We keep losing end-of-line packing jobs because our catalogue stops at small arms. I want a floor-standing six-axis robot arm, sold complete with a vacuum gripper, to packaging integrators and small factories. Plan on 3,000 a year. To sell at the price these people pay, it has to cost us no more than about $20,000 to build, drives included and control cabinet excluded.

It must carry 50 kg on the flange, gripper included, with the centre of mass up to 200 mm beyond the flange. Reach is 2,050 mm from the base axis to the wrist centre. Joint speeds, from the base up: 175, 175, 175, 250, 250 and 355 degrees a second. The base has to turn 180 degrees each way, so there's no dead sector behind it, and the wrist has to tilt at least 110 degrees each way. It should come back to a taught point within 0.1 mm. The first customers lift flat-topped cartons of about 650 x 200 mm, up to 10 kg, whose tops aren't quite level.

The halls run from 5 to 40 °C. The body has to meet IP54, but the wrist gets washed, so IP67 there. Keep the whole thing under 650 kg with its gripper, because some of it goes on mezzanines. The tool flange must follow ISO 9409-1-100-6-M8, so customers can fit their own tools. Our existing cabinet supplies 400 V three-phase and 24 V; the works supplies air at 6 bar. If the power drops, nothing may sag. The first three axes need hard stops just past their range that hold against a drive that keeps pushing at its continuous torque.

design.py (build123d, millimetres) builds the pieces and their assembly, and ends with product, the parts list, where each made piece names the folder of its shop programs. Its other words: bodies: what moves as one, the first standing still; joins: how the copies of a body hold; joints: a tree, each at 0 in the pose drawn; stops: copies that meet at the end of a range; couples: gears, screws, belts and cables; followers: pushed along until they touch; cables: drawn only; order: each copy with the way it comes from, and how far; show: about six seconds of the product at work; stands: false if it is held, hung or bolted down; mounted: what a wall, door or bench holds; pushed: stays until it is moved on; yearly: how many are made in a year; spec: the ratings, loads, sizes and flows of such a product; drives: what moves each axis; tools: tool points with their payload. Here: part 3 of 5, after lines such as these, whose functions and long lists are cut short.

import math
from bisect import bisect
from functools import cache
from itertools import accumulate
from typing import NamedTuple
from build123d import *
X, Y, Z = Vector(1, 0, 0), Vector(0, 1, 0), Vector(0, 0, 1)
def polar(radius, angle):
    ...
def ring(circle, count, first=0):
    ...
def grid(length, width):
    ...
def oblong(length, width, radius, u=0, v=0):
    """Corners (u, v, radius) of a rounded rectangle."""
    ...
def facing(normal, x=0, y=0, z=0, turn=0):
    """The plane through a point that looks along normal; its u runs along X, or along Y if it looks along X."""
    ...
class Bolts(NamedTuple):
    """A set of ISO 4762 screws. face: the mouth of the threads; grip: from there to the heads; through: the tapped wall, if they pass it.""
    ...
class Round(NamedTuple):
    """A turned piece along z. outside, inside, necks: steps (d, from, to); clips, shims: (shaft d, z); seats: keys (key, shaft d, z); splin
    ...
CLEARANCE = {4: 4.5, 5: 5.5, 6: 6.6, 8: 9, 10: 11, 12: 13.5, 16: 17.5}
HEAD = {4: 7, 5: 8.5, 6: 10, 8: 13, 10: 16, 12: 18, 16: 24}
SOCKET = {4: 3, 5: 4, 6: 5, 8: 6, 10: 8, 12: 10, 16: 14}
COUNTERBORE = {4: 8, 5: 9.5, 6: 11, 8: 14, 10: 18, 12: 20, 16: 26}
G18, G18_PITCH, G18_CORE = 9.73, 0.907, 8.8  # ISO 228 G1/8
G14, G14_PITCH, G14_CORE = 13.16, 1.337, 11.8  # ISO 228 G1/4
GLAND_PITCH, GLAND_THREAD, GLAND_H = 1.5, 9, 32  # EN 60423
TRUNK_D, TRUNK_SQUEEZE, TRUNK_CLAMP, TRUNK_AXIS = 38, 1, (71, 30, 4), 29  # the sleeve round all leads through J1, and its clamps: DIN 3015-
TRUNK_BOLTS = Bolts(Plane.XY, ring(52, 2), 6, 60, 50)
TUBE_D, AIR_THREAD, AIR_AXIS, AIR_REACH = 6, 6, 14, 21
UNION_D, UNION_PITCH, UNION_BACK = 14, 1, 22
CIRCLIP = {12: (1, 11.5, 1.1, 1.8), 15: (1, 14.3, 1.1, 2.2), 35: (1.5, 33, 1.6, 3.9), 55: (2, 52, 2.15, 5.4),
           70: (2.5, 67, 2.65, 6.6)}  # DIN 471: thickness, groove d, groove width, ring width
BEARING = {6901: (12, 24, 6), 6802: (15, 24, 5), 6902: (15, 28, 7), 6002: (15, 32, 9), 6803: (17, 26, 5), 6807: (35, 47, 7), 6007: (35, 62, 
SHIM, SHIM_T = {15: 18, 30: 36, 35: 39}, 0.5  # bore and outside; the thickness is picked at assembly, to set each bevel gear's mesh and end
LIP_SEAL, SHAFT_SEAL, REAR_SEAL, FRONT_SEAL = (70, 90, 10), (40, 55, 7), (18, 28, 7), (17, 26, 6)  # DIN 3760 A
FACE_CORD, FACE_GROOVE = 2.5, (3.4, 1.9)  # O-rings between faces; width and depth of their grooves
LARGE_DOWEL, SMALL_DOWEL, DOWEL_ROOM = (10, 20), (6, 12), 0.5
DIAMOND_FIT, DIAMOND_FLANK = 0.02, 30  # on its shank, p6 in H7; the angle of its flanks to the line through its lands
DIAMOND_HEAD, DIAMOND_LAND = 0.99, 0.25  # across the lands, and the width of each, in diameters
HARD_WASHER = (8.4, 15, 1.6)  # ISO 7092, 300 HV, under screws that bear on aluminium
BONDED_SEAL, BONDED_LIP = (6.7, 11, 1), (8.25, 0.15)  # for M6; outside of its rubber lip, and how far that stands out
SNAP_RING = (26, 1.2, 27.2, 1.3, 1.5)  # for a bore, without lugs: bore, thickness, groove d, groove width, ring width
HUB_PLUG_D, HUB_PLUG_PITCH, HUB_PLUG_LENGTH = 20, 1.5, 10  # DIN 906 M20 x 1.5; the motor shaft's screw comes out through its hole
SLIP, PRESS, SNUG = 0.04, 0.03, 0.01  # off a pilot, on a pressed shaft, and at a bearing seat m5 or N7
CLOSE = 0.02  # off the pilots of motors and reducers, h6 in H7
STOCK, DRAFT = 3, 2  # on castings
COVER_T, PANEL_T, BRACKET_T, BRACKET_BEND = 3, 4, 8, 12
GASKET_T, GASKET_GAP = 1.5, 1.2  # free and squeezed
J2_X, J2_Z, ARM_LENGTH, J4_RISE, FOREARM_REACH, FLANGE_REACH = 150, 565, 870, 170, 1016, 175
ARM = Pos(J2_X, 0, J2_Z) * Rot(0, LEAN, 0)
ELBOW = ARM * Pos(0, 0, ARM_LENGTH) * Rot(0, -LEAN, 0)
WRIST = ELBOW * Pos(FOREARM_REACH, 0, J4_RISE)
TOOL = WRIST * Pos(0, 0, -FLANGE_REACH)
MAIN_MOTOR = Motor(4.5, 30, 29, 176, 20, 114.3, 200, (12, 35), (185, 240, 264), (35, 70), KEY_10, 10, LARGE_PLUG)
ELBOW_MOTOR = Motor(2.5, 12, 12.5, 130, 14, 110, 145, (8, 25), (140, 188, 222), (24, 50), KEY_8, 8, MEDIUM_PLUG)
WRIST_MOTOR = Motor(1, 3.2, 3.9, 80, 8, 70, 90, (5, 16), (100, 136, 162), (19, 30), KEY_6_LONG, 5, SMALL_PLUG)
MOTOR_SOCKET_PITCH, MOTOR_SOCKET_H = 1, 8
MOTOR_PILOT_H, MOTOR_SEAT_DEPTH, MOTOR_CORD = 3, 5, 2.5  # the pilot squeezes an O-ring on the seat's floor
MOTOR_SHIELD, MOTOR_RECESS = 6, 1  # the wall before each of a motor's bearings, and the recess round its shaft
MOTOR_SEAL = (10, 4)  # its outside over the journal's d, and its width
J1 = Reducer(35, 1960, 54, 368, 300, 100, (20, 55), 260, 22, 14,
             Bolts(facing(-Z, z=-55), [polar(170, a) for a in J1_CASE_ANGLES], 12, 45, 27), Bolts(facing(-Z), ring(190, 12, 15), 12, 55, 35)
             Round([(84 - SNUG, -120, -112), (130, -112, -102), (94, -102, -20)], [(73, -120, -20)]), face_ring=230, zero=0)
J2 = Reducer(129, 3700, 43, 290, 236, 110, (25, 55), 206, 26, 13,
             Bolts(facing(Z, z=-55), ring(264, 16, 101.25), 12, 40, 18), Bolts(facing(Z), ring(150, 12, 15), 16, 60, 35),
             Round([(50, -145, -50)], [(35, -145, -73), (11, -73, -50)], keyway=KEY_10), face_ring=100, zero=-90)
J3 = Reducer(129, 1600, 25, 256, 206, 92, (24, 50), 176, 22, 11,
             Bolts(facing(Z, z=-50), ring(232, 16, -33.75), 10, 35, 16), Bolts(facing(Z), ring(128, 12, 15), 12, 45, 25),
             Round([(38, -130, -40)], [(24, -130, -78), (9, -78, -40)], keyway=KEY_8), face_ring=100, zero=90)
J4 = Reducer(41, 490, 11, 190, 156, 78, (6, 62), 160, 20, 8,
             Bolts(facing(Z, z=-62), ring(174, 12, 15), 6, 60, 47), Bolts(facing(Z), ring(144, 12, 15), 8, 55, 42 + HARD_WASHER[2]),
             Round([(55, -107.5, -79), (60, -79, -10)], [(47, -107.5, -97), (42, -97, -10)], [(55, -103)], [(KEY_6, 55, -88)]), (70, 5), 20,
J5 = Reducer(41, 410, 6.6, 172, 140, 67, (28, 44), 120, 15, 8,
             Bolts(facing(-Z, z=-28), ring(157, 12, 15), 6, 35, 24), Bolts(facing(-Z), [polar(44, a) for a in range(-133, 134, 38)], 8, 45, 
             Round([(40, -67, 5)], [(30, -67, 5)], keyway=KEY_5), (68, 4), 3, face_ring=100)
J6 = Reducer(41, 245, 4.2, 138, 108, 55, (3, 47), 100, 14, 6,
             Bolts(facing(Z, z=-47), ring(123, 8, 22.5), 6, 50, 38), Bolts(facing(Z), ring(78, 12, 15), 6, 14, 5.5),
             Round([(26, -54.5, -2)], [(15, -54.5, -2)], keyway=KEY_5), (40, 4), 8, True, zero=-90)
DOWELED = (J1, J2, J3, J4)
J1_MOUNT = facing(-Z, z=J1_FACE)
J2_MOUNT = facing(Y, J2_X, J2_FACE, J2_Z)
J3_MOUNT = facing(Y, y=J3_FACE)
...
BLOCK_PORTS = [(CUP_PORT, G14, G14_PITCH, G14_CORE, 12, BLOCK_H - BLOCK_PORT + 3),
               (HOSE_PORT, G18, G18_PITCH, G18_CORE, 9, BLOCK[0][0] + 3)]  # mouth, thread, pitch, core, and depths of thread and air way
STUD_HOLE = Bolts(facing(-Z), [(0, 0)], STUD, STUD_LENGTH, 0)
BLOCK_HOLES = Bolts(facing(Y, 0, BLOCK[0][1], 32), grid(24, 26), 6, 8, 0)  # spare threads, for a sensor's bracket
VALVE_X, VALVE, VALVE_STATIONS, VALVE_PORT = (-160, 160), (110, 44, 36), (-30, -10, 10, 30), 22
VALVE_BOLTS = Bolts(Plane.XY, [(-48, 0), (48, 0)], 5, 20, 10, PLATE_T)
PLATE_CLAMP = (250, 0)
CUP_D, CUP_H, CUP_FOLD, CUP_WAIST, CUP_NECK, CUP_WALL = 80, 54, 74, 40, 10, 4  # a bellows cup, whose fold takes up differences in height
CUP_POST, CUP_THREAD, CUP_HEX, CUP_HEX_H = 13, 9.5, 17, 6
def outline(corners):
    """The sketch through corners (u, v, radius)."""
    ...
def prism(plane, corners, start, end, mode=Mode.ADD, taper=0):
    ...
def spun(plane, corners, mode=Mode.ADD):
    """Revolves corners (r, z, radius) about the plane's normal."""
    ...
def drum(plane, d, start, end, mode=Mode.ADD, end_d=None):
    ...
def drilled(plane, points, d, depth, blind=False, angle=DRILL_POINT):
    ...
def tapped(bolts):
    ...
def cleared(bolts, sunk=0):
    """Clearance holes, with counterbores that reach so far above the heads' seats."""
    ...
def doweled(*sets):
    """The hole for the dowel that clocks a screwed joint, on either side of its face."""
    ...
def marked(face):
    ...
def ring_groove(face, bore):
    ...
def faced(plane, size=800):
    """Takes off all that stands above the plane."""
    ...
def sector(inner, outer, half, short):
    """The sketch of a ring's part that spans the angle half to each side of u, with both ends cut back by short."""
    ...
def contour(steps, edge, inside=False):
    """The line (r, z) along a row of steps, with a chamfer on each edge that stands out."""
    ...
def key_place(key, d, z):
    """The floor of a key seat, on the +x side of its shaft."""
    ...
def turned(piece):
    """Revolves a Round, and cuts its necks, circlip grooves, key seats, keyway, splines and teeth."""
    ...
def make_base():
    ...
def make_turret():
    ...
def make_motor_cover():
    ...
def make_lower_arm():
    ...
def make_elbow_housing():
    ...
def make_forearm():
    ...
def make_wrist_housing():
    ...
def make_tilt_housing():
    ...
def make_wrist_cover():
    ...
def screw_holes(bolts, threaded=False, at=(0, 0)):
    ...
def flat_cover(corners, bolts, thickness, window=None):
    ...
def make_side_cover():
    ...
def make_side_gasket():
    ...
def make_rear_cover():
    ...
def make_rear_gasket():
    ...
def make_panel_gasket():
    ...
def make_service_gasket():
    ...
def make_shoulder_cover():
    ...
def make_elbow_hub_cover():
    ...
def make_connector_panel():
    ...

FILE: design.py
def make_service_panel():
    with BuildPart() as panel:
        with BuildSketch():
            add(outline(SERVICE_PANEL))
            screw_holes(SERVICE_BOLTS)
            with Locations(SERVICE_SOCKET_AT):
                Circle(SERVICE_SOCKET / 2, mode=Mode.SUBTRACT)
            with Locations(*SERVICE_AIR):
                Circle(UNION_D / 2, mode=Mode.SUBTRACT)
        extrude(amount=PANEL_T)
    return panel.part


def make_slider_cover():
    with BuildPart() as cover:
        with BuildSketch():
            add(outline(SLIDER_COVER))
            SlotOverall(*SLIDER_SLOT, rotation=90, mode=Mode.SUBTRACT)
            screw_holes(SLIDER_BOLTS)
        extrude(amount=BRACKET_T)
    return cover.part


def stop_outline(stop):
    return Rot(0, 0, stop.middle) * sector(stop.reducer.pilot / 2 + 0.5, stop.outer, stop.half, stop.buffer[2])


def stop_sector(stop):
    with BuildPart() as block:
        extrude(stop.face * stop_outline(stop), stop.thickness, Z)
        cleared(stop.bolts, stop.thickness)
        drilled(Plane(stop.joint.dowel_place).offset(stop.thickness), [(0, 0)], LARGE_DOWEL[0] - PRESS, stop.thickness)
    return block.part


def make_j2_stop():
    return stop_sector(STOPS[2])


def make_j3_stop():
    return stop_sector(STOPS[3])


def make_conduit_bracket():
    t, top = BRACKET_T, BRACKET_TOP
    with BuildPart() as bracket:
        prism(Plane.YZ, [(top, 0, BRACKET_BEND + t), (BRACKET_FOOT, 0), (BRACKET_FOOT, t), (top + t, t, BRACKET_BEND), (top + t, BRACKET_LENGTH), (top, BRACKET_LENGTH)],
              -BRACKET_WIDTH / 2, BRACKET_WIDTH / 2)
        fillet(bracket.edges().group_by(Axis.Z)[-1].filter_by(Axis.Y) + bracket.edges().group_by(Axis.Y)[-1].filter_by(Axis.Z), t)
        cleared(BRACKET_BOLTS)
        tapped(SHEET_CLAMP_BOLTS.on(BRACKET_CLAMP_FACE))
    return bracket.part


def mast_threads():
    return MAST_CLAMP_BOLTS.on(MAST_CLAMP_FACE), GUIDE_BOLTS.on(Plane(MAST_FACE.location.inverse() * Pos(GUIDE_AT)))


def make_trunk_bracket():
    with BuildPart() as bracket:
        prism(Plane.XY, MAST, 0, BRACKET_T)
        revolve(bracket.faces().sort_by(Axis.Y)[-1], MAST_BEND_AXIS, MAST_TILT)
        prism(MAST_HEAD_FACE, MAST_HEAD, 0, BRACKET_T)
        cleared(MAST_BOLTS)
        for bolts in mast_threads():
            tapped(bolts)
    return bracket.part


def guide_outline():
    with BuildSketch() as sketch:
        add(outline(GUIDE))
        Circle(GUIDE_BORE / 2, mode=Mode.SUBTRACT)
        fillet(sketch.vertices().sort_by_distance((0, 0, 0))[:2], 1)
    return sketch.face()


def make_trunk_guide():
    bore, half = GUIDE_BORE / 2, GUIDE_T / 2
    with BuildPart() as guide:
        extrude(guide_outline(), half, both=True)
        for side in (Z, -Z):
            spun(facing(side), [(0, 0), (bore, 0), (bore, half, GUIDE_ROUND), (GUIDE_R, half), (0, GUIDE_T)], Mode.SUBTRACT)
        cleared(GUIDE_BOLTS)
    return guide.part


# ================================================================ shafts, gears and sleeves
def make_round(piece):
    with BuildPart() as part:
        turned(piece)
    return part.part


def make_cable_pipe():
    return make_round(PIPE)


def make_pipe_liner():
    return make_round(LINER)


def make_centre_gear():
    with BuildPart() as gear:
        turned(CENTRE_GEAR)
        cleared(CENTRE_BOLTS, 10)
    return gear.part


def make_stop_slider():
    across, height = SLIDER_FOOT
    with BuildPart() as slider:
        turned(SLIDER)
        for side in (X, Y, -X, -Y):
            faced(facing(side, z=height).offset(across / 2), 2 * across)
    return slider.part


def make_j1_pinion():
    return make_round(J1_PINION)


def make_j4_pinion():
    return make_round(PINION[4])


def make_j4_wheel():
    return make_round(WHEEL[4])


def make_j5_pinion():
    return make_round(PINION[5])


def make_j5_wheel():
    return make_round(WHEEL[5])


def make_j6_pinion():
    return make_round(PINION[6])


def make_j6_wheel():
    return make_round(WHEEL[6])


def make_outer_shaft():
    _, _, groove, width, _ = SNAP_RING
    with BuildPart() as tube:
        turned(OUTER_SHAFT)
        drum(Plane.XY.offset(SNAP_RING_Z), groove, 0, width, Mode.SUBTRACT)
    return tube.part


def make_inner_shaft():
    return make_round(INNER_SHAFT)


def make_outer_coupling():
    return make_round(OUTER_COUPLING)


def make_inner_coupling():
    return make_round(INNER_COUPLING)


@cache
def make_mitre_pinion():
    return make_round(MITRE_PINION)


def make_input_pinion():
    return make_round(INPUT_PINION)


def make_flange_pinion():
    return make_round(FLANGE_PINION)


def make_tilt_pinion():
    return make_round(TILT_PINION)


def make_tilt_gear():
    return make_round(TILT_GEAR)


def make_cartridge():
    return make_round(CARTRIDGE)


def make_bearing_sleeve():
    return make_round(BEARING_SLEEVE)


@cache
def make_cheek_gear():
    return make_round(CHEEK_GEAR)


def make_idler_gear():
    return make_round(IDLER_GEAR)


def make_idler_pin():
    with BuildPart() as pin:
        turned(IDLER_PIN)
        tapped(IDLER_BOLT)
    return pin.part


def make_trunnion():
    with BuildPart() as trunnion:
        turned(TRUNNION)
        cleared(TRUNNION_BOLTS, 10)
    return trunnion.part


def make_tool_flange():
    face = Plane.XY.offset(FLANGE_T)
    with BuildPart() as flange:
        turned(TOOL_FLANGE)
        cleared(J6.carrier_bolts, FLANGE_T)
        tapped(TOOL_BOLTS.on(face))
        drilled(face, [TOOL_DOWEL_AT], TOOL_DOWEL[0], DOWEL_DEPTH, blind=True)
        marked(FLANGE_ZERO)
    return flange.part


# ================================================================ gripper
def make_gripper_adapter():
    with BuildPart() as adapter:
        turned(ADAPTER)
        cleared(TOOL_BOLTS)
        drilled(facing(-Z), [TOOL_DOWEL_AT], TOOL_DOWEL[0], DOWEL_DEPTH, blind=True)
        drilled(PLATE_FACE, PLATE_DOWELS, TOOL_DOWEL[0], DOWEL_DEPTH, blind=True)
        tapped(ADAPTER_BOLTS)
    return adapter.part


def make_gripper_plate():
    with BuildPart() as plate:
        with BuildSketch():
            add(outline(GRIPPER_PLATE))
            add([outline(window) for window in PLATE_WINDOWS], mode=Mode.SUBTRACT)
            Circle(ADAPTER.inside[0][0] / 2, mode=Mode.SUBTRACT)
            screw_holes(TOOL_BOLTS)
            screw_holes(ADAPTER_BOLTS)
            with Locations(*PLATE_DOWELS):
                Circle(TOOL_DOWEL[0] / 2, mode=Mode.SUBTRACT)
            screw_holes(STEM_BOLT._replace(points=HEADS + BEAM_TIES))
            screw_holes(SHEET_CLAMP_BOLTS, True, PLATE_CLAMP)
            for x in VALVE_X:
                screw_holes(VALVE_BOLTS, True, (x, 0))
        extrude(amount=PLATE_T)
    return plate.part


def beam_section():
    """An extrusion with two T-slots in each side."""
    lip, web = BEAM_W / 2 - BEAM_LIP, BEAM_WEB / 2
    half = [(BEAM_W / 2, BEAM_SLOT / 2, 1), (lip, BEAM_SLOT / 2, 1), (lip, BEAM_CHAMBER / 2, 1), (web, BEAM_CHAMBER / 2, 3)]
    slot = [(u, -v, r) for u, v, r in half] + half[::-1]
    side = [(BEAM_W / 2, -BEAM_H / 2, 3), *[(u, v + k * BEAM_H / 4, r) for k in (-1, 1) for u, v, r in slot], (BEAM_W / 2, BEAM_H / 2, 3)]
    return outline(side + [(-u, -v, r) for u, v, r in side])


@cache
def make_gripper_beam():
    with BuildPart() as beam:
        extrude(Plane.XZ * beam_section(), BEAM_LENGTH / 2, both=True)
        drilled(facing(Z, z=BEAM_H / 2), BEAM_HOLES, CLEARANCE[STEM_BOLT.size], BEAM_H)
    return beam.part


@cache
def make_head_stem():
    floor, width = STUD_RELIEF
    with BuildPart() as stem:
        turned(STEM)
        spun(Plane.XY, oblong(STUD - floor, width, 0, STUD / 2, STEM_LENGTH + width / 2), Mode.SUBTRACT)
        tapped(STEM_BOLT)
        drilled(TOMMY_FACE, [(0, 0)], TOMMY_D, STEM.outside[0][0])
    return stem.part

@cache
def make_head_block():
    with BuildPart() as block:
        prism(Plane.XY, BLOCK, 0, BLOCK_H)
        tapped(STUD_HOLE)
        tapped(BLOCK_HOLES)
        for face, thread, _, core, depth, way in BLOCK_PORTS:
            drilled(face, [(0, 0)], thread, depth)
            drilled(face, [(0, 0)], core, depth + 3, blind=True)
            drilled(face, [(0, 0)], AIR_WAY, way, blind=True)
    return block.part


# ================================================================ bought reducers; their discs, cranks and pins stay undrawn
def reducer_rooms(unit):
    """Radii of the carrier, its journal and the case's bore; depths of the case's room and of the two main bearings."""
    depth = unit.length - unit.back
    return unit.carrier / 2, unit.carrier / 2 - unit.race, unit.carrier / 2 + 0.5, depth, (unit.collar, depth - 5 - unit.race)


def sun_place(unit):
    d, _, end = unit.sleeve.outside[-1]
    return d / 2, end - 14, end - 6


def make_reducer_case(unit):
    _, journal, bore, depth, (front, rear) = reducer_rooms(unit)
    (near, far), pilot = unit.flange, (unit.pilot - CLOSE) / 2
    nose = [(bore, -6), (pilot - 0.5, -6), (pilot, -6.5), (pilot, -near)] if near > 6 else [(bore, -near)]
    hub, end = sun_place(unit)[0] + SLIP, min(far + CASE_PILOT, unit.length)
    tail = [(pilot, 0.5 - end), *([(pilot - 6, -end), (pilot - 6, -unit.length)] if end < unit.length else [(pilot - 0.5, -end)]),
            *([(hub, -unit.length), (hub, -depth)] if unit.back else []), (bore, -depth)]
    with BuildPart() as case:
        spun(Plane.XY, [*nose, (unit.od / 2 - 1, -near), (unit.od / 2, -near - 1), (unit.od / 2, -far), (pilot, -far), *tail,
                        (bore, -rear), (journal + SLIP, -rear), (journal + SLIP, -front - unit.race), (bore, -front - unit.race)])
        spun(Plane.XY, oblong(2 * O_RING, O_RING + 0.8, 0, pilot, -far - O_RING - 0.5), Mode.SUBTRACT)
        if unit is J1:
            tapped(unit.case_bolts)
        else:
            cleared(unit.case_bolts, 10 if unit.back else unit.case_bolts.size)
        if unit is J5:  # the carrier's screws go in through the rear wall
            drilled(facing(-Z, z=-unit.length), unit.carrier_bolts.points, COUNTERBORE[unit.carrier_bolts.size], unit.back)
        else:
            marked(Plane(Rot(0, 0, unit.zero) * facing(X, unit.od / 2, 0, -near - 5).location))
        if unit in (J2, J3):
            drilled(Plane(unit.case_bolts.dowel_place).offset(far - near), [(0, 0)], LARGE_DOWEL[0], far - near)
        elif unit in DOWELED:
            doweled(unit.case_bolts)
    return case.part


def make_reducer_carrier(unit):
    radius, journal, _, depth, (front, rear) = reducer_rooms(unit)
    hub, sun_from, sun_to = sun_place(unit)
    with BuildPart() as carrier:
        spun(Plane.XY, [(0, 0), (radius - 0.5, 0), (radius - CLOSE / 2, -0.5), (radius - CLOSE / 2, SLIP - front), (journal, SLIP - front), (journal, -rear - unit.race - SLIP),
                        (radius - 2, -rear - unit.race - SLIP), (radius - 2, 0.5 - depth), (0, 0.5 - depth)])
        spun(Plane.XY, oblong(2 * REDUCER_SEAL[0], REDUCER_SEAL[1] + 1, 0, radius, -REDUCER_SEAL[2]), Mode.SUBTRACT)
        if unit.spigot:
            d, height = unit.spigot
            spun(Plane.XY, [(0, -1), *contour([(d - CLOSE, -1, height)], 0.5), (0, height)])
        drum(Plane.XY, 2 * (hub + SLIP), -depth, 0 if unit.blind else 10, Mode.SUBTRACT)
        drum(Plane.XY, 2 * hub + 7, sun_from - 0.1, sun_to + 0.1, Mode.SUBTRACT)
        if unit.carrier_bolts.face.z_dir.Z < 0:
            cleared(unit.carrier_bolts, depth)
        else:
            tapped(unit.carrier_bolts)
        if unit.face_ring:
            ring_groove(Plane.XY, unit.face_ring)
        if unit in DOWELED:
            doweled(unit.carrier_bolts)
    return carrier.part


def make_reducer_input(unit):
    hub, sun_from, sun_to = sun_place(unit)
    with BuildPart() as sleeve:
        turned(unit.sleeve)
        spun(Plane.XY, [(hub - 1, sun_from), (hub + 3, sun_from), (hub + 3, sun_to), (hub - 1, sun_to)])
        if unit is J1:
            tapped(CENTRE_BOLTS.on(CENTRE_FLANGE))
    return sleeve.part


def main_bearings(unit, place):
    _, journal, bore, _, depths = reducer_rooms(unit)
    bearing = make_round(Round([(2 * bore, -unit.race, 0)], [(2 * journal + SLIP, -unit.race, 0)]))
    return [place * Pos(0, 0, -depth) * bearing for depth in depths]


def make_reducer_seal(unit):
    """Free: its rim is pressed into the case, its lip onto the carrier."""
    groove, width, at = REDUCER_SEAL
    radius, _, bore, _, _ = reducer_rooms(unit)
    with BuildPart() as seal:
        spun(Plane.XY.offset(-at), [(bore + 0.2, -width / 2), (bore + 0.2, width / 2), (radius - 1, width / 2), (radius - groove - 0.4, -width / 4), (radius - 1, -width / 2)])
    return seal.part


def make_reducer_o_ring(unit):
    """A 2 mm cord, as it lies squeezed between the floor of the pilot's groove and the casting's bore."""
    squeezed = O_RING + CLOSE / 2
    with BuildPart() as o_ring:
        spun(Plane.XY, oblong(squeezed, O_RING + 0.5, 0.7, (unit.pilot - squeezed) / 2, -unit.flange[1] - O_RING - 0.5))
    return o_ring.part


# ================================================================ bought servo motors
def motor_sizes(motor):
    """Diameters of the stator, the rotor, its journals and their bearings."""
    return 0.9 * motor.square, 0.5 * motor.square, motor.shaft[0] + 6, 2 * motor.shaft[0] + 4


def motor_barrel(motor, start, end):
    """The eight-sided body, which leaves the flange's screws free."""
    across = motor.circle - HEAD[motor.screw[0]] - 3
    with BuildSketch(Plane.XY.offset(-end), mode=Mode.PRIVATE) as barrel:
        Rectangle(motor.square - 4, motor.square - 4)
        Rectangle(across, across, rotation=45, mode=Mode.INTERSECT)
    extrude(barrel.sketch, end - start)


@cache
def make_motor_frame(motor):
    stator, _, journal, bearing = motor_sizes(motor)
    length, shield = motor.lengths[0], motor.flange + MOTOR_SHIELD
    with BuildPart() as frame:
        with BuildSketch():
            Rectangle(motor.square, motor.square)
            Circle(motor.circle / 2 + 1.25 * motor.screw[0], mode=Mode.INTERSECT)
        extrude(amount=-motor.flange)
        motor_barrel(motor, motor.flange, length)
        spun(Plane.XY, [(0, -1), *contour([(motor.pilot - CLOSE, -1, MOTOR_PILOT_H)], 0.5), (0, MOTOR_PILOT_H)])
        drum(Plane.XY, stator, shield - length, -shield, Mode.SUBTRACT)
        drum(Plane.XY, bearing, MOTOR_SHIELD - length, -MOTOR_SHIELD, Mode.SUBTRACT)
        drum(Plane.XY, journal + 1, -length, 0, Mode.SUBTRACT)
        drum(Plane.XY, bearing, -MOTOR_RECESS, MOTOR_PILOT_H, Mode.SUBTRACT)
        drum(Plane.XY, journal + MOTOR_SEAL[0], -MOTOR_RECESS - MOTOR_SEAL[1], 0, Mode.SUBTRACT)
        cleared(motor.bolts)
    return frame.part


@cache
def make_motor_stator(motor):
    stator, rotor, _, _ = motor_sizes(motor)
    start, end, head = motor.flange + 8 - motor.lengths[0], -motor.flange - 8, motor.square / 10
    return make_round(Round([(stator - head, start, start + head), (stator, start + head, end - head), (stator - head, end - head, end)], [(rotor + 1, start, end)], edge=2))


@cache
def make_motor_rotor(motor):
    _, rotor, journal, _ = motor_sizes(motor)
    (d, reach), (frame, brake, _), shoulder = motor.shaft, motor.lengths, motor.flange + MOTOR_SHIELD + SLIP
    disc = -(frame + brake) / 2
    with BuildPart() as shaft:
        turned(Round([(10, -brake - 9, -brake - 8), (34, -brake - 8, -brake - 7), (10, -brake - 7, disc - 3), (rotor * 1.4, disc - 3, disc + 3), (journal, disc + 3, shoulder - frame),
                      (journal + 4, shoulder - frame, shoulder + 8 - frame), (rotor, shoulder + 8 - frame, -shoulder - 8), (journal + 4, -shoulder - 8, -shoulder),
                      (journal, -shoulder, 0), (d, 0, reach)], seats=[(motor.key, d, reach / 2)], edge=0.4))
        tapped(shaft_end(motor))
    return shaft.part


def shaft_end(motor):
    return Bolts(Plane.XY.offset(motor.shaft[1]), [(0, 0)], motor.end_thread, 2.5 * motor.end_thread, 0)


def motor_bearings(motor, places):
    _, _, journal, outside = motor_sizes(motor)
    width = motor.flange
    bearing = make_round(Round([(outside, 0, width)], [(journal + SLIP, 0, width)]))
    return [place * Pos(0, 0, z) * bearing for place in places for z in (-MOTOR_SHIELD - width, MOTOR_SHIELD - motor.lengths[0])]


def motor_seals(motor, places):
    """The lip looks toward the gears."""
    journal, (over, width) = motor_sizes(motor)[2], MOTOR_SEAL
    return [place * Pos(0, 0, -MOTOR_RECESS - width) * make_lip_seal(journal, journal + over, width) for place in places]


@cache
def make_motor_brake(motor):
    _, rotor, journal, _ = motor_sizes(motor)
    frame, end, _ = motor.lengths
    with BuildPart() as brake:
        motor_barrel(motor, frame, end)
        chamfer(brake.edges().group_by(Axis.Z)[0] + brake.edges().group_by(Axis.Z)[-1], 1.5)
        drum(Plane.XY, journal + 1, -end, -frame, Mode.SUBTRACT)
        drum(Plane.XY.offset(-(frame + end) / 2), rotor * 1.4 + 2, -3.2, 3.2, Mode.SUBTRACT)
    return brake.part


def cap_d(motor):
    return 34 + 0.4 * motor.square


@cache
def make_motor_encoder(motor):
    """The read head's board, on a collar round the code disc."""
    with BuildPart() as encoder:
        spun(facing(-Z, z=-motor.lengths[1]), [(20, 0), (22, 0), (22, 10), (27, 10), (27, 11.6), (0, 11.6), (0, 10), (20, 10)])
    return encoder.part


@cache
def make_motor_cap(motor):
    _, brake, end = motor.lengths
    r, height = cap_d(motor) / 2, end - brake
    with BuildPart() as cap:
        spun(facing(-Z, z=-brake), [(r, 0), (r - 1, height, 5), (0, height), (0, height - 3), (r - 4, height - 3), (r - 3, 0)])
        for plug, v in motor.plugs:
            drum(facing(-Z, 0, v, -end), plug.thread, 0, MOTOR_SOCKET_H)
    return cap.part


@cache
def make_motor_plug(size):
    """An angled, keyed plug; its cable leaves along x."""
    r, thread, floor = size.d / 2, size.thread / 2, MOTOR_SOCKET_H + 0.5
    with BuildPart() as plug:
        spun(Plane.XY, [(thread, 0), (r, 0), (r, size.height, 1), (0, size.height), (0, floor), (thread, floor)])
        drum(facing(X, z=size.axis), size.d - 7, 0, size.reach)
    return plug.part


@cache
def make_o_ring(bore, cord):
    with BuildPart() as o_ring:
        Torus((bore + cord) / 2, cord / 2)
    return o_ring.part


def motor_o_rings(motor, places):
    return [place * Pos(0, 0, (MOTOR_PILOT_H + MOTOR_SEAT_DEPTH) / 2) * make_o_ring(motor.o_ring, MOTOR_CORD) for place in places]


# ================================================================ standard parts and fittings
def hexagon(across, start, end, mode=Mode.ADD):
    prism(Plane.XY, ring(across / math.cos(math.pi / 6), 6), start, end, mode)


@cache
def make_screw(size, length):
    r, head = size / 2, HEAD[size] / 2
    with BuildPart() as screw:
        spun(Plane.XY, [(0, -length), (r - 0.5, -length), (r, 0.5 - length), (r, 0), (head, 0), (head, 0.9 * size), (head - 0.09 * size, size), (0, size)])
        hexagon(SOCKET[size], 0.45 * size, size, Mode.SUBTRACT)
    return screw.part


def screws(bolts, *frames):
    return [frame * place * make_screw(bolts.size, bolts.length) for frame in frames for place in bolts.places(bolts.grip)]


@cache
def make_nut(size, across, height):
    with BuildPart() as nut:
        hexagon(across, 0, height)
        Hole(size / 2)
    return nut.part


@cache
def make_bearing_ring(number, outer):
    bore, outside, width = BEARING[number]
    between = bore + 0.36 * (outside - bore)
    large, small = (outside, between + SLIP) if outer else (between, bore)
    return make_round(Round([(large, 0, width)], [(small, 0, width)], edge=0.3))


def rings(number, outer):
    return [place * make_bearing_ring(number, outer) for place, _, _ in BEARINGS[number]]


@cache
def make_circlip(d):
    thickness, groove, _, width = CIRCLIP[d]
    with BuildPart() as clip:
        with BuildSketch():
            with Locations((-0.2 * width, 0)):
                Circle(groove / 2 + 0.8 * width)
            Circle(groove / 2, mode=Mode.SUBTRACT)
            Rectangle(d, 3.3, align=(Align.MIN, Align.CENTER), mode=Mode.SUBTRACT)
        extrude(amount=thickness)
    return clip.part


def make_snap_ring():
    _, thickness, groove, _, width = SNAP_RING
    with BuildPart() as snap_ring:
        extrude(sector(groove / 2 - width, groove / 2, 168, 0), thickness, Z)
    return snap_ring.part


def circlips(size):
    return [frame * Pos(0, 0, z) * make_circlip(d) for piece, frame in SHAFTS.values() for d, z in piece.clips if d == size]


def shims(size):
    return [frame * Pos(0, 0, z) * make_washer(d + 0.1, SHIM[d], SHIM_T, 0) for piece, frame in SHAFTS.values() for d, z in piece.shims if d == size]


@cache
def make_key(key):
    with BuildPart() as part:
        with BuildSketch():
            SlotOverall(key.length, key.b)
        extrude(amount=key.h)
    return part.part


def keys(key):
    return [frame * key_place(*seat).location * make_key(key) for piece, frame in SHAFTS.values() for seat in piece.seats if seat[0] == key]


def motor_keys(motor, frames):
    return [frame * key_place(motor.key, motor.shaft[0], motor.shaft[1] / 2).location * make_key(motor.key) for frame in frames]


@cache
def make_washer(bore, outside, thickness, edge=0.3):
    return make_round(Round([(outside, 0, thickness)], [(bore, 0, thickness)], edge=edge))


def washers(bolts, frame):
    return [frame * place * make_washer(*HARD_WASHER, 0) for place in bolts.places(bolts.grip - HARD_WASHER[2])]


@cache
def make_pin(d, length):
    return make_round(Round([(d, 0, length)], edge=d / 10))


def dowel(bolts, frame):
    return frame * bolts.dowel_place * Pos(0, 0, -bolts.dowel[1] / 2) * make_pin(*bolts.dowel)


@cache
def make_diamond_pin(d, length):
    """Its shank lies under z = 0 and its head above, with the lands on y."""
    shank, head, end, edge, land = (d + DIAMOND_FIT) / 2, DIAMOND_HEAD * d / 2, length / 2, d / 10, DIAMOND_LAND * d
    flank = Vector(land / 2, math.sqrt(head ** 2 - land ** 2 / 4)).dot(Vector(polar(1, DIAMOND_FLANK)))
    with BuildPart() as pin:
        spun(Plane.XY, [(0, -end), (shank - edge, -end), (shank, edge - end), (shank, 0), (head, 0), (head, end - edge), (head - edge, end), (0, end)])
        for turn in (DIAMOND_FLANK, -DIAMOND_FLANK, 180 + DIAMOND_FLANK, 180 - DIAMOND_FLANK):
            prism(facing(Z, turn=turn), oblong(d, d, 0, flank + d / 2), 0, end, Mode.SUBTRACT)
    return pin.part


def diamond_pin(size, face, at, side):
    """Its head stands on that side of the face, with its lands across the line from the face's origin, where the joint is centred."""
    return Plane(at, at - face.origin, face.z_dir * side).location * make_diamond_pin(*size)


def dowels(size):
    return [frame * diamond_pin(size, bolts.face, bolts.dowel_place.position, side) for bolts, frame, side, _ in DOWELS if bolts.dowel == size]


def face_rings(bore, *frames):
    return [frame * Pos(0, 0, -FACE_GROOVE[1] / 2) * make_o_ring(bore, FACE_CORD) for frame in frames]


@cache
def make_buffer(size):
    with BuildPart() as buffer:
        Box(*size, align=(Align.CENTER, Align.CENTER, Align.MIN))
    return buffer.part


def buffer_places(stop, frame):
    length, height, thickness = stop.buffer
    return [frame * stop.face.location * Rot(0, 0, stop.middle + side * stop.half) * facing(Y * side, stop.inner + length / 2, -side * thickness, stop.thickness - height / 2).location
            for side in (-1, 1)]


@cache
def make_lip_seal(shaft, bore, width):
    with BuildPart() as seal:
        spun(Plane.XY, [(shaft / 2 + a * (bore - shaft) / 2, b * width) for a, b in
                        ((0.93, 0), (1, 0.1), (1, 0.9), (0.93, 1), (0.72, 1), (0.72, 0.28), (0.3, 0.28), (0.36, 0.88), (0.23, 0.95), (0, 0.72), (0.22, 0))])
    return seal.part


def make_bonded_lip():
    (bore, _, thickness), (outside, proud) = BONDED_SEAL, BONDED_LIP
    with BuildPart() as lip:
        spun(Plane.XY, [(bore / 2, -proud), (outside / 2, 0), (outside / 2, thickness), (bore / 2, thickness + proud)])
    return lip.part


@cache
def make_port_plug(d, length):
    with BuildPart() as plug:
        turned(Round([(d, -length, 0)]))
        hexagon(d / 2, -length / 2, 0, Mode.SUBTRACT)
    return plug.part


def make_earth_lug():
    with BuildPart() as lug:
        prism(Plane.XY, oblong(LUG_REACH + 6, 12, 5, LUG_REACH / 2 - 3), 0, EARTH_BOLT.grip)
        drum(facing(X, z=LUG_AXIS), 5.6, LUG_REACH / 2, LUG_REACH)
        cleared(EARTH_BOLT)
    return lug.part


@cache
def make_base_socket(modules):
    """A bulkhead housing with a frame of contact modules; the frame is the earth contact. Its two levers are drawn shut and in one with it"""
    (length, width, radius), (pitch, height) = BASE_SOCKET_CUT, MODULE
    with BuildPart() as socket:
        prism(Plane.XY, BASE_SOCKET, 0, BASE_SOCKET_BOLTS.grip)
        prism(Plane.XY, oblong(length + 8, width + 6, 5), 0, BASE_SOCKET_H)
        prism(Plane.XY, oblong(length - 1, width - 1, radius), -BASE_SOCKET_BACK, 0)
        prism(Plane.XY, oblong(length + 2, width, radius), 12, BASE_SOCKET_H, Mode.SUBTRACT)
        with BuildSketch(Plane.XY.offset(12)):
            for place, (d, columns, rows) in zip(GridLocations(pitch, 0, len(modules), 1).local_locations, modules):
                with Locations(place), GridLocations(pitch / columns, height / rows, columns, rows):
                    Circle(d / 2)
        extrude(amount=-8, mode=Mode.SUBTRACT)
        with BuildPart():
            prism(Plane.XZ, LEVER, -LEVER_WIDTH / 2, LEVER_WIDTH / 2)
            prism(Plane.XY, oblong(2 * (max(LEVER)[0] - LEVER_T), LEVER_WIDTH - 2 * LEVER_T, 0), 0, 2 * BASE_SOCKET_H, Mode.SUBTRACT)
            for side in (Y, -Y):
                drum(facing(side, LEVER_PIVOT[0], 0, LEVER_PIVOT[1]), LEVER_T, width / 2 + 1, LEVER_WIDTH / 2)
            mirror(about=Plane.YZ)
        cleared(BASE_SOCKET_BOLTS)
    return socket.part


def make_battery_box():
    length, width, radius = BATTERY_CUT
    with BuildPart() as box:
        prism(Plane.XY, BATTERY_FLANGE, 0, BATTERY_BOLTS.grip - BATTERY_LID)
        prism(Plane.XY, oblong(length - 1, width - 1, radius), -BATTERY_DEPTH, 0)
        drilled(Plane.XY.offset(BATTERY_BOLTS.grip - BATTERY_LID), grid(CELL_PITCH, CELL_PITCH), CELL_D + 0.3, CELL_LENGTH)
        cleared(BATTERY_BOLTS)
    return box.part


@cache
def make_air_elbow():
    with BuildPart() as elbow:
        drum(Plane.XY, G18, -AIR_THREAD, 0)
        hexagon(13, 0, 5)
        spun(Plane.XY, [(0, 5), (6.3, 5), (6.3, 20.4, 1), (0, 20.4)])
        drum(facing(X, z=AIR_AXIS), 10.5, 0, AIR_REACH)
        drum(facing(X, z=AIR_AXIS), TUBE_D, -3, AIR_REACH, Mode.SUBTRACT)
        drum(Plane.XY, 4, -AIR_THREAD, AIR_AXIS, Mode.SUBTRACT)
    return elbow.part


@cache
def make_air_union():
    """Takes a tube on each side of its panel."""
    with BuildPart() as union:
        turned(Round([(UNION_D, -UNION_BACK, 2), (12.6, 2, 13)]))
        hexagon(17, 0, 4)
        drum(Plane.XY, 4, -UNION_BACK, 13, Mode.SUBTRACT)
        for span in ((-UNION_BACK, -6), (-3, 13)):
            drum(Plane.XY, TUBE_D, *span, Mode.SUBTRACT)
    return union.part


def make_service_socket():
    with BuildPart() as socket:
        drum(Plane.XY, SERVICE_SOCKET, -GLAND_THREAD, 0)
        hexagon(30, 0, 4)
        turned(Round([(27, 3, 20)]))
        drum(Plane.XY, 22, 8, 20, Mode.SUBTRACT)
        drilled(Plane.XY.offset(8), ring(14, 8), 2, 5)
    return socket.part


def make_gland(thread, d, height):
    with BuildPart() as gland:
        turned(Round([(thread, -GLAND_THREAD, 0), (thread + 2, 0, height)]))
        hexagon(thread + 5, 0, height / 4)
        drum(Plane.XY, d + 0.5, -GLAND_THREAD, height, Mode.SUBTRACT)
    return gland.part


def make_elbow_gland(thread, d):
    """Its nipple is tightened by the hexagon onto a sealing collar; the elbow swivels on it."""
    with BuildPart() as gland:
        turned(Round([(thread, -GLAND_THREAD, 0), (thread + 10, 0, 3), (thread + 4, 3, DRESS_AXIS + d / 2 + 5.5)]))
        hexagon(thread + 5, 2, 8.5)
        drum(facing(X, z=DRESS_AXIS), d + 5, 0, GLAND_H)
        drum(facing(X, z=DRESS_AXIS), d + 0.5, -5, GLAND_H, Mode.SUBTRACT)
        drum(Plane.XY, thread - 7, -GLAND_THREAD, DRESS_AXIS, Mode.SUBTRACT)
    return gland.part


@cache
def make_conduit_clamp(d):
    """A saddle with two screws under the conduit, which runs along y; the rib that grips its corrugation is left off"""
    with BuildPart() as clamp:
        with BuildSketch(Plane.XZ):
            Rectangle(d, CLAMP_AXIS, align=(Align.CENTER, Align.MIN))
            with Locations((0, CLAMP_AXIS)):
                Circle(d / 2 + CLAMP_WALL)
                Circle(d / 2 + 0.25, mode=Mode.SUBTRACT)
                Rectangle(2 * d, d, align=(Align.CENTER, Align.MIN), mode=Mode.SUBTRACT)
        extrude(amount=CLAMP_LENGTH / 2, both=True)
        cleared(CLAMP_BOLTS, CLAMP_AXIS)
    return clamp.part


@cache
def make_clamp_lid(d):
    with BuildPart() as lid:
        with BuildSketch(Plane.XZ):
            with Locations((0, CLAMP_AXIS)):
                Circle(d / 2 + CLAMP_WALL)
                Circle(d / 2 + 0.25, mode=Mode.SUBTRACT)
                Rectangle(2 * d, d, align=(Align.CENTER, Align.MAX), mode=Mode.SUBTRACT)
        extrude(amount=CLAMP_LENGTH / 2, both=True)
    return lid.part


@cache
def make_trunk_clamp():
    """One of two like halves; the leads run along y."""
    with BuildPart() as half:
        prism(Plane.XY, oblong(*TRUNK_CLAMP), 0, TRUNK_AXIS)
        drum(facing(Y), TRUNK_D - TRUNK_SQUEEZE, -TRUNK_CLAMP[1], TRUNK_CLAMP[1], Mode.SUBTRACT)
        cleared(TRUNK_BOLTS.on(Plane.XY.offset(-TRUNK_AXIS)), TRUNK_AXIS)
    return half.part


def make_lead_grommet():
    with BuildPart() as grommet:
        prism(Plane.XY, GROMMET, 0, GROMMET_H, taper=DRAFT)
        for d, v in GROMMET_HOLES:
            drum(facing(X, 0, v, GROMMET_H / 2), d, -GROMMET_H, GROMMET_H, Mode.SUBTRACT)
    return grommet.part


@cache
def make_cup_fitting():
    with BuildPart() as fitting:
        turned(Round([(CUP_POST, -CUP_HEX_H - CUP_NECK, -1), (G14, -1, CUP_THREAD)], edge=0.8))
        hexagon(CUP_HEX, -CUP_HEX_H, 0)
        Hole(AIR_WAY / 2)
    return fitting.part


@cache
def make_suction_cup():
    neck, pitch = CUP_POST / 2 + CUP_WALL, (CUP_H - CUP_NECK) / 1.6
    outside = [(neck, 0), (neck, CUP_NECK), (CUP_FOLD / 2, CUP_NECK + 0.45 * pitch), (CUP_FOLD / 2, CUP_NECK + 0.55 * pitch), (CUP_WAIST / 2, CUP_NECK + pitch), (CUP_D / 2, CUP_H)]
    with BuildPart() as cup:
        spun(facing(-Z, z=-CUP_HEX_H), outside + [(r - CUP_WALL, z) for r, z in outside[::-1]])
    return cup.part


@cache
def make_ejector_block():
    length, width, height = VALVE
    with BuildPart() as block:
        prism(Plane.XY, oblong(length, width, 3), 0, VALVE_BOLTS.grip)
        for u in VALVE_STATIONS:
            prism(Plane.XY, oblong(18, width, 2, u), VALVE_BOLTS.grip, height)
        drilled(facing(-Y, y=-width / 2), [(u, VALVE_PORT) for u in VALVE_STATIONS], TUBE_D, 12)
        cleared(VALVE_BOLTS)
    return block.part


# ================================================================ where things stand
J1_AT, J2_AT = J1_MOUNT.location, J2_MOUNT.location
J3_AT, J4_AT, J5_AT, J6_AT = ELBOW * J3_MOUNT.location, ELBOW * J4_MOUNT.location, WRIST * J5_MOUNT.location, WRIST * J6_MOUNT.location
FOOT_AT, HEAD_AT = ARM * FOOT_MOUNT.location, ARM * HEAD_MOUNT.location
J5_INPUT_AT, J6_INPUT_AT = J5_AT * Rot(0, 0, -180 / TILT_BEVEL.count), J6_AT * Rot(0, 0, J6_TURN)
OUTER_AXIS, INNER_AXIS = (ELBOW * facing(X, x, 0, J4_RISE).location for x in (OUTER_SHAFT_X, INNER_SHAFT_X))
WHEEL_AT = {j: ELBOW * facing(X, x, 0, J4_RISE).location for j, x in WHEEL_X.items()}
PANEL_AT = PANEL_FACE.offset(GASKET_GAP + PANEL_T).location
BATTERY_AT = PANEL_AT * Pos(*BATTERY_PLACE)
SIDE_AT, REAR_AT, SERVICE_AT = (ELBOW * face.location for face in (SIDE_FACE, REAR_FACE, SERVICE_FACE))
SERVICE_TOP = SERVICE_AT * Pos(0, 0, SERVICE_BOLTS.grip)
UNIONS_AT = [PANEL_AT * Pos(*p) for p in AIR_INLETS] + [SERVICE_TOP * Pos(*p) for p in SERVICE_AIR]
GEAR_COVER_AT, BRACKET_AT, TRUNNION_AT = (WRIST * face.location for face in (GEAR_COVER_FACE, BRACKET_FACE, TRUNNION_MOUNT))
IDLER_SEAL_AT = GEAR_COVER_AT * Pos(0, IDLER_DROP, GEAR_COVER_H)
GLAND_AT, SOCKETS_AT = REAR_AT * Pos(*HARNESS_AT, REAR_BOLTS.grip), [PANEL_AT * Pos(*at) for at in BASE_SOCKETS]
TRUNK_CLAMPS_AT, GROMMET_AT = [BASE_CLAMP_FACE.location, MAST_FACE.location * MAST_CLAMP_FACE.location], CHEEK_OUTER.location * GROMMET_FACE.location
PLATE_CLAMP_AT = TOOL * Pos(*PLATE_CLAMP, -ADAPTER_T)
ARM_CLAMP_AT, FLANK_CLAMP_AT, WRIST_CLAMP_AT = ARM * ARM_CLAMP_FACE.location, ARM * FLANK_CLAMP_FACE.location, BRACKET_AT * BRACKET_CLAMP_FACE.location
PADS_AT = [J4_AT * pad.location for pad in FOREARM_PADS]
HARNESS_CLAMPS_AT, DRESS_CLAMPS_AT = [CHEEK_CLAMP_FACE.location, ARM_CLAMP_AT, FLANK_CLAMP_AT], [WRIST_CLAMP_AT, *PADS_AT, PLATE_CLAMP_AT]
BLOCKS_AT = [GRIPPER * Pos(x, y, BLOCK_TOP) for x, y in HEADS]
CUPS_AT = [block * facing(-Z, z=BLOCK_H).location for block in BLOCKS_AT]
AIR_ELBOWS_AT = [block * HOSE_PORT.location * Rot(0, 0, -90) for block in BLOCKS_AT]
VALVES_AT = [TOOL * Pos(x, 0, -ADAPTER_T) for x in VALVE_X]
MAIN_FRAMES, MAIN_ROTORS = [J1_MOTOR_MOUNT.location, J2_MOTOR_MOUNT.location], [J1_ROTOR, J2_MOTOR_MOUNT.location]
J3_FRAME = ELBOW * J3_MOTOR_MOUNT.location

WRIST_FRAMES, WRIST_ROTORS = [ELBOW * mount.location for mount in WRIST_MOTOR_MOUNT.values()], list(WRIST_ROTOR.values())
MOTORS = list(zip([MAIN_MOTOR] * 2 + [ELBOW_MOTOR] + [WRIST_MOTOR] * 3, MAIN_FRAMES + [J3_FRAME] + WRIST_FRAMES))
PLUG_TURNS = (150, 180, 180, 45, 45, 0)
PLUGS_AT = [frame * facing(-Z, 0, v, -motor.lengths[2], turn).location for (motor, frame), turn in zip(MOTORS, PLUG_TURNS) for _, v in motor.plugs]
PORTS_AT = [*[Pos(x, y, DECK_TOP - 3) for x, y in J1_PORTS], *J2_PORTS,
            *[ARM * hub.floor.location * Pos(*p) for hub in (FOOT_HUB, HEAD_HUB) for p in HUB_PORTS],
            WRIST * WRIST_FILLER.offset(-0.4).location, GEAR_COVER_AT * WRIST_DRAIN.location, *[ELBOW * face.offset(-1).location for face, _ in ELBOW_PLUGS],
            DRAIN_FACE.offset(-2).location]
BUFFERS_AT = [*[SLIDER_FLOOR.location * facing(Y * -side, 0, side * SLIDER_POCKET[1] / 2, SLIDER_FOOT[1] / 2).location for side in (-1, 1)],
              *buffer_places(STOPS[2], J2_AT)]
DOWELS = [  # joint, frame, the side of its face that the dowel's head is on, and the casting that its shank is pressed into
    (J1.carrier_bolts, J1_AT, 1, "Base-1"), (J1.case_bolts, J1_AT, -1, "Turret-1"), (J2.case_bolts, J2_AT, 1, "Turret-1"), (J2.carrier_bolts, FOOT_AT, -1, "Lower arm-1"),
    (J3.carrier_bolts, HEAD_AT, -1, "Lower arm-1"), (J3.case_bolts, J3_AT, 1, "Elbow housing-1"), (J4.case_bolts, J4_AT, 1, "Elbow housing-1"),
    (J4.carrier_bolts, J4_AT, -1, "Forearm-1"), (NECK_BOLTS, J4_AT * FOREARM_FACE.location, 1, "Forearm-1")]
SHAFTS = {"Cable pipe-1": (PIPE, Pos(0, 0, PIPE_Z)), "J4 reducer input-1": (J4.sleeve, J4_AT), "Outer shaft-1": (OUTER_SHAFT, OUTER_AXIS), "Inner shaft-1": (INNER_SHAFT, INNER_AXIS),
          "Tilt pinion-1": (TILT_PINION, SHAFT_AXIS), "Input pinion-1": (INPUT_PINION, SHAFT_AXIS), "Tilt gear-1": (TILT_GEAR, TILT_AXIS),
          "Mitre pinion-1": (MITRE_PINION, UPPER_AXIS), "Mitre pinion-2": (MITRE_PINION, LOWER_AXIS), "Idler pin-1": (IDLER_PIN, IDLER_AXIS),
          "Flange pinion-1": (FLANGE_PINION, J6_AXIS)}  # all that carries keys, circlips or shims
BEARINGS = {  # place, what the outer ring sits in, what the inner ring sits on
    6814: [(Pos(0, 0, CENTRE_GEAR_Z + CENTRE_GEAR.inside[1][1]), "Centre gear-1", "Cable pipe-1"), (TRUNNION_AT * Pos(0, 0, FORK + LIP_SEAL[2]), "Tilt housing-1", "Trunnion-1")],
    6902: [(INNER_AXIS * Pos(0, 0, 2), "Elbow housing-1", "Inner shaft-1")],
    6803: [(OUTER_AXIS * Pos(0, 0, OUTER_SHAFT.inside[2][1]), "Outer shaft-1", "Inner shaft-1")],
    6007: [(OUTER_AXIS * Pos(0, 0, OUTER_SHAFT.outside[2][1]), "Forearm-1", "Outer shaft-1")],
    6807: [(OUTER_AXIS * Pos(0, 0, OUTER_SHAFT.shims[0][1] + SHIM_T), "J4 reducer input-1", "Outer shaft-1"),  # this outer ring floats, as the forearm grows with heat
           *[(SHAFT_AXIS * Pos(0, 0, z), "Cartridge-1", "Tilt pinion-1") for z in (TILT_PINION.shims[0][1] + SHIM_T, CARTRIDGE.inside[2][1])]],
    6802: [(SHAFT_AXIS * Pos(0, 0, TILT_PINION.inside[-1][1]), "Tilt pinion-1", "Input pinion-1")],
    6002: [*[(axis * Pos(0, 0, z), seat, shaft) for axis, seat, shaft in ((UPPER_AXIS, "Trunnion-1", "Mitre pinion-1"), (LOWER_AXIS, "Bearing sleeve-1", "Mitre pinion-2"))
             for z in (MITRE_COLLAR[2] + SHIM_T, CROSS_BORES[2][1])], (SHAFT_AXIS * Pos(0, 0, MITRE_COLLAR[2] + SHIM_T), "Tilt pinion-1", "Input pinion-1")],
    6901: [(IDLER_AXIS * Pos(0, 0, z), "Idler gear-1", "Idler pin-1") for _, z, _ in IDLER_GEAR.inside[::2]]}

if __name__ == "__main__":
    assembly = Compound(children=[
        Location() * make_base(),  # Base-1
        Pos(0, 0, PIPE_Z) * make_cable_pipe(),  # Cable pipe-1
        Pos(0, 0, PIPE_Z) * make_pipe_liner(),  # Pipe liner-1
        PANEL_FACE.location * make_panel_gasket(),  # Panel gasket-1
        PANEL_FACE.offset(GASKET_GAP).location * make_connector_panel(),  # Connector panel-1
        *screws(PANEL_BOLTS, PANEL_FACE.location),  # Panel screw
        SOCKETS_AT[0] * make_base_socket(POWER_MODULES),  # Base socket-1
        SOCKETS_AT[1] * make_base_socket(SIGNAL_MODULES),  # Signal socket-1
        *screws(BASE_SOCKET_BOLTS, *SOCKETS_AT),  # Socket screw
        BATTERY_AT * make_battery_box(),  # Battery box-1
        *[BATTERY_AT * Pos(u, v, BATTERY_LID - CELL_LENGTH) * make_pin(CELL_D, CELL_LENGTH) for u, v in grid(CELL_PITCH, CELL_PITCH)],  # Cell
        BATTERY_AT * Pos(0, 0, BATTERY_LID) * flat_cover(BATTERY_FLANGE, BATTERY_BOLTS, BATTERY_LID),  # Battery lid-1
        *screws(BATTERY_BOLTS, BATTERY_AT),  # Battery screw
        *[place * make_air_union() for place in UNIONS_AT],  # Air union
        EARTH_FACE.location * make_earth_lug(),  # Earth lug-1
        *screws(EARTH_BOLT, EARTH_FACE.location),  # Earth screw
        SLIDER_FLOOR.location * make_stop_slider(),  # Stop slider-1
        STOP_FACE.location * make_slider_cover(),  # Slider cover-1
        *screws(SLIDER_BOLTS, STOP_FACE.location),  # Slider cover screw
        Pos(STOP_R, 0, SKIRT_TOP - STOP_PIN[1]) * make_pin(*STOP_PIN),  # Stop pin-1
        *[place * make_buffer(BUFFER) for place in BUFFERS_AT],  # Buffer
        *[place * make_buffer(ELBOW_BUFFER) for place in buffer_places(STOPS[3], J3_AT)],  # Elbow buffer
        *[dowel(STOPS[j].joint, frame) for j, frame in ((2, J2_AT), (3, J3_AT))],  # Stop dowel

        J1_AT * make_reducer_case(J1),  # J1 reducer case-1
        J1_AT * make_reducer_carrier(J1),  # J1 reducer carrier-1
        J1_AT * make_reducer_input(J1),  # J1 reducer input-1
        *main_bearings(J1, J1_AT),  # J1 main bearing
        J1_AT * make_reducer_seal(J1),  # J1 reducer seal-1
        J1_AT * make_reducer_o_ring(J1),  # J1 O ring-1
        *screws(J1.case_bolts, J1_AT),  # J1 case screw
        *screws(J1.carrier_bolts, J1_AT),  # J1 carrier screw
        *screws(CENTRE_BOLTS, Pos(0, 0, CENTRE_GEAR_Z)),  # Centre gear screw
        Pos(0, 0, CENTRE_GEAR_Z) * make_centre_gear(),  # Centre gear-1
        Location() * make_turret(),  # Turret-1
        J1_ROTOR * make_j1_pinion(),  # J1 pinion-1
        J1_ROTOR * Pos(0, 0, J1_TEETH.end) * make_washer(*MAIN_WASHER),  # J1 pinion washer-1
        J1_ROTOR * Pos(0, 0, J1_TEETH.end + MAIN_WASHER[2]) * make_screw(*SHAFT_SCREW[1]),  # J1 shaft screw-1

        J2_AT * make_reducer_case(J2),  # J2 reducer case-1
        FOOT_AT * make_reducer_carrier(J2),  # J2 reducer carrier-1
        J2_AT * make_reducer_input(J2),  # J2 reducer input-1
        *main_bearings(J2, J2_AT),  # J2 main bearing
        J2_AT * make_reducer_seal(J2),  # J2 reducer seal-1
        J2_AT * make_reducer_o_ring(J2),  # J2 O ring-1
        *screws(STOPS[2].other_bolts, J2_AT),  # J2 case screw
        J2_AT * make_j2_stop(),  # J2 stop-1
        *screws(STOPS[2].bolts, J2_AT),  # J2 stop screw
        *screws(J2.carrier_bolts, FOOT_AT),  # J2 carrier screw
        J2_AT * Pos(0, 0, J2.sleeve.outside[0][2]) * make_screw(*SHAFT_SCREW[2]),  # J2 shaft screw-1
        *[place * make_motor_frame(MAIN_MOTOR) for place in MAIN_FRAMES],  # Main motor frame
        *[place * make_motor_stator(MAIN_MOTOR) for place in MAIN_FRAMES],  # Main motor stator
        *[place * make_motor_rotor(MAIN_MOTOR) for place in MAIN_ROTORS],  # Main motor rotor
        *[place * make_motor_brake(MAIN_MOTOR) for place in MAIN_FRAMES],  # Main motor brake
        *[place * make_motor_encoder(MAIN_MOTOR) for place in MAIN_FRAMES],  # Main motor encoder
        *[place * make_motor_cap(MAIN_MOTOR) for place in MAIN_FRAMES],  # Main motor cap
        *motor_bearings(MAIN_MOTOR, MAIN_FRAMES),  # Main motor bearing
        *motor_seals(MAIN_MOTOR, MAIN_FRAMES),  # Main motor seal
        *motor_keys(MAIN_MOTOR, MAIN_ROTORS),  # Main motor key
        *motor_o_rings(MAIN_MOTOR, MAIN_FRAMES),  # Main motor O ring
        *screws(MAIN_MOTOR.bolts, *MAIN_FRAMES),  # Main motor screw
        CHEEK_OUTER.location * make_motor_cover(),  # Motor cover-1
        *screws(HOOD_BOLTS, CHEEK_OUTER.location),  # Motor cover screw
        GROMMET_AT * make_lead_grommet(),  # Lead grommet-1

        ARM * make_lower_arm(),  # Lower arm-1
        FOOT_AT * Pos(0, 0, FOOT_HUB.outer) * make_shoulder_cover(),  # Shoulder cover-1
        HEAD_AT * Pos(0, 0, HEAD_HUB.outer) * make_elbow_hub_cover(),  # Elbow hub cover-1
        *[screw for hub in (FOOT_HUB, HEAD_HUB) for screw in screws(hub.cover_bolts, ARM * hub.mount.offset(hub.outer).location)],  # Hub cover screw
        *[ARM * hub.floor.location * make_port_plug(HUB_PLUG_D, HUB_PLUG_LENGTH) for hub in (FOOT_HUB, HEAD_HUB)],  # Hub plug

        J3_AT * make_reducer_case(J3),  # J3 reducer case-1
        HEAD_AT * make_reducer_carrier(J3),  # J3 reducer carrier-1
        J3_AT * Rot(0, 0, J3_MOTOR_TURN) * make_reducer_input(J3),  # J3 reducer input-1
        *main_bearings(J3, J3_AT),  # J3 main bearing
        J3_AT * make_reducer_seal(J3),  # J3 reducer seal-1
        J3_AT * make_reducer_o_ring(J3),  # J3 O ring-1
        *screws(STOPS[3].other_bolts, J3_AT),  # J3 case screw
        J3_AT * make_j3_stop(),  # J3 stop-1
        *screws(STOPS[3].bolts, J3_AT),  # J3 stop screw
        *screws(J3.carrier_bolts, HEAD_AT),  # J3 carrier screw
        J3_AT * Pos(0, 0, J3.sleeve.outside[0][2]) * make_screw(*SHAFT_SCREW[3]),  # J3 shaft screw-1
        J3_FRAME * make_motor_frame(ELBOW_MOTOR),  # Elbow motor frame-1
        J3_FRAME * make_motor_stator(ELBOW_MOTOR),  # Elbow motor stator-1
        J3_FRAME * make_motor_rotor(ELBOW_MOTOR),  # Elbow motor rotor-1
        J3_FRAME * make_motor_brake(ELBOW_MOTOR),  # Elbow motor brake-1
        J3_FRAME * make_motor_encoder(ELBOW_MOTOR),  # Elbow motor encoder-1
        J3_FRAME * make_motor_cap(ELBOW_MOTOR),  # Elbow motor cap-1
        *motor_bearings(ELBOW_MOTOR, [J3_FRAME]),  # Elbow motor bearing
        *motor_seals(ELBOW_MOTOR, [J3_FRAME]),  # Elbow motor seal
        *motor_keys(ELBOW_MOTOR, [J3_FRAME]),  # Elbow motor key
        *motor_o_rings(ELBOW_MOTOR, [J3_FRAME]),  # Elbow motor O ring
        *screws(ELBOW_MOTOR.bolts, J3_FRAME),  # Elbow motor screw
        ELBOW * make_elbow_housing(),  # Elbow housing-1
        SIDE_AT * make_side_gasket(),  # Side gasket-1
        SIDE_AT * Pos(0, 0, GASKET_GAP) * make_side_cover(),  # Side cover-1
        *screws(SIDE_BOLTS, SIDE_AT),  # Side cover screw
        REAR_AT * make_rear_gasket(),  # Rear gasket-1
        REAR_AT * Pos(0, 0, GASKET_GAP) * make_rear_cover(),  # Rear cover-1
        *screws(REAR_BOLTS, REAR_AT),  # Rear cover screw
        SERVICE_AT * make_service_gasket(),  # Service gasket-1
        SERVICE_AT * Pos(0, 0, GASKET_GAP) * make_service_panel(),  # Service panel-1
        *screws(SERVICE_BOLTS, SERVICE_AT),  # Service panel screw
        SERVICE_TOP * Pos(*SERVICE_SOCKET_AT) * make_service_socket(),  # Service socket-1

        *[place * make_motor_frame(WRIST_MOTOR) for place in WRIST_FRAMES],  # Wrist motor frame
        *[place * make_motor_stator(WRIST_MOTOR) for place in WRIST_FRAMES],  # Wrist motor stator
        *[place * make_motor_rotor(WRIST_MOTOR) for place in WRIST_ROTORS],  # Wrist motor rotor
        *[place * make_motor_brake(WRIST_MOTOR) for place in WRIST_FRAMES],  # Wrist motor brake
        *[place * make_motor_encoder(WRIST_MOTOR) for place in WRIST_FRAMES],  # Wrist motor encoder
        *[place * make_motor_cap(WRIST_MOTOR) for place in WRIST_FRAMES],  # Wrist motor cap
        *motor_bearings(WRIST_MOTOR, WRIST_FRAMES),  # Wrist motor bearing
        *motor_seals(WRIST_MOTOR, WRIST_FRAMES),  # Wrist motor seal
        *motor_keys(WRIST_MOTOR, WRIST_ROTORS),  # Wrist motor key
        *motor_o_rings(WRIST_MOTOR, WRIST_FRAMES),  # Wrist motor O ring
        *screws(WRIST_MOTOR.bolts, *WRIST_FRAMES),  # Wrist motor screw
        WRIST_ROTOR[4] * make_j4_pinion(),  # J4 pinion-1
        WRIST_ROTOR[4] * Pos(0, 0, PINION_TEETH[4].end + WRIST_WASHER[2]) * make_screw(*SHAFT_SCREW[4]),  # J4 shaft screw-1
        WHEEL_AT[4] * make_j4_wheel(),  # J4 wheel-1
        WRIST_ROTOR[5] * make_j5_pinion(),  # J5 pinion-1
        WRIST_ROTOR[5] * Pos(0, 0, PINION_TEETH[5].end + WRIST_WASHER[2]) * make_screw(*SHAFT_SCREW[5]),  # J5 shaft screw-1
        WHEEL_AT[5] * make_j5_wheel(),  # J5 wheel-1
        WRIST_ROTOR[6] * make_j6_pinion(),  # J6 pinion-1
        WRIST_ROTOR[6] * Pos(0, 0, PINION_TEETH[6].end + WRIST_WASHER[2]) * make_screw(*SHAFT_SCREW[6]),  # J6 shaft screw-1
        WHEEL_AT[6] * make_j6_wheel(),  # J6 wheel-1
        *[WRIST_ROTOR[j] * Pos(0, 0, teeth.end) * make_washer(*WRIST_WASHER) for j, teeth in PINION_TEETH.items()],  # Pinion washer
        J4_AT * make_reducer_case(J4),  # J4 reducer case-1
        J4_AT * make_reducer_carrier(J4),  # J4 reducer carrier-1
        J4_AT * make_reducer_input(J4),  # J4 reducer input-1
        *main_bearings(J4, J4_AT),  # J4 main bearing
        J4_AT * make_reducer_seal(J4),  # J4 reducer seal-1
        J4_AT * make_reducer_o_ring(J4),  # J4 O ring-1
        *screws(J4.case_bolts, J4_AT),  # J4 case screw
        *screws(J4.carrier_bolts, J4_AT),  # J4 carrier screw
        J4_AT * make_forearm(),  # Forearm-1
        *[J4_AT * seat.face.offset(-seat.depth).location * make_lip_seal(*SHAFT_SEAL) for seat in (FOREARM_ROOT_SEATS[-1], FOREARM_END_SEATS[-1])],  # Shaft seal
        OUTER_AXIS * facing(-Z, z=REAR_SEAL[2]).location * make_lip_seal(*REAR_SEAL),  # Rear shaft seal-1
        OUTER_AXIS * Pos(0, 0, OUTER_SPLINE.end - 0.5 - FRONT_SEAL[2]) * make_lip_seal(*FRONT_SEAL),  # Front shaft seal-1
        OUTER_AXIS * Pos(0, 0, SNAP_RING_Z) * make_snap_ring(),  # Snap ring-1
        OUTER_AXIS * make_outer_shaft(),  # Outer shaft-1
        INNER_AXIS * make_inner_shaft(),  # Inner shaft-1
        SHAFT_AXIS * make_outer_coupling(),  # Outer coupling-1
        SHAFT_AXIS * make_inner_coupling(),  # Inner coupling-1

        WRIST * make_wrist_housing(),  # Wrist housing-1
        *screws(NECK_BOLTS, WRIST * NECK_FACE.location),  # Neck screw
        *washers(J4.carrier_bolts, J4_AT) + washers(NECK_BOLTS, WRIST * NECK_FACE.location),  # Hard washer
        SHAFT_AXIS * make_cartridge(),  # Cartridge-1
        SHAFT_AXIS * make_tilt_pinion(),  # Tilt pinion-1
        TILT_AXIS * make_tilt_gear(),  # Tilt gear-1
        SHAFT_AXIS * make_input_pinion(),  # Input pinion-1
        *[axis * make_mitre_pinion() for axis in (UPPER_AXIS, LOWER_AXIS)],  # Mitre pinion
        J6_AXIS * make_flange_pinion(),  # Flange pinion-1
        TRUNNION_AT * make_trunnion(),  # Trunnion-1
        *screws(TRUNNION_BOLTS, TRUNNION_AT),  # Trunnion screw
        J5_AT * make_reducer_case(J5),  # J5 reducer case-1
        J5_AT * make_reducer_carrier(J5),  # J5 reducer carrier-1
        J5_INPUT_AT * make_reducer_input(J5),  # J5 reducer input-1
        *main_bearings(J5, J5_AT),  # J5 main bearing
        J5_AT * make_reducer_seal(J5),  # J5 reducer seal-1
        J5_AT * make_reducer_o_ring(J5),  # J5 O ring-1
        *screws(J5.case_bolts, J5_AT),  # J5 case screw
        *screws(J5.carrier_bolts, J5_AT),  # J5 carrier screw
        WRIST * make_tilt_housing(),  # Tilt housing-1
        J5_AT * facing(-Z, z=-J5.flange[1]).location * make_wrist_cover(),  # Wrist cover-1
        LOWER_AXIS * make_bearing_sleeve(),  # Bearing sleeve-1
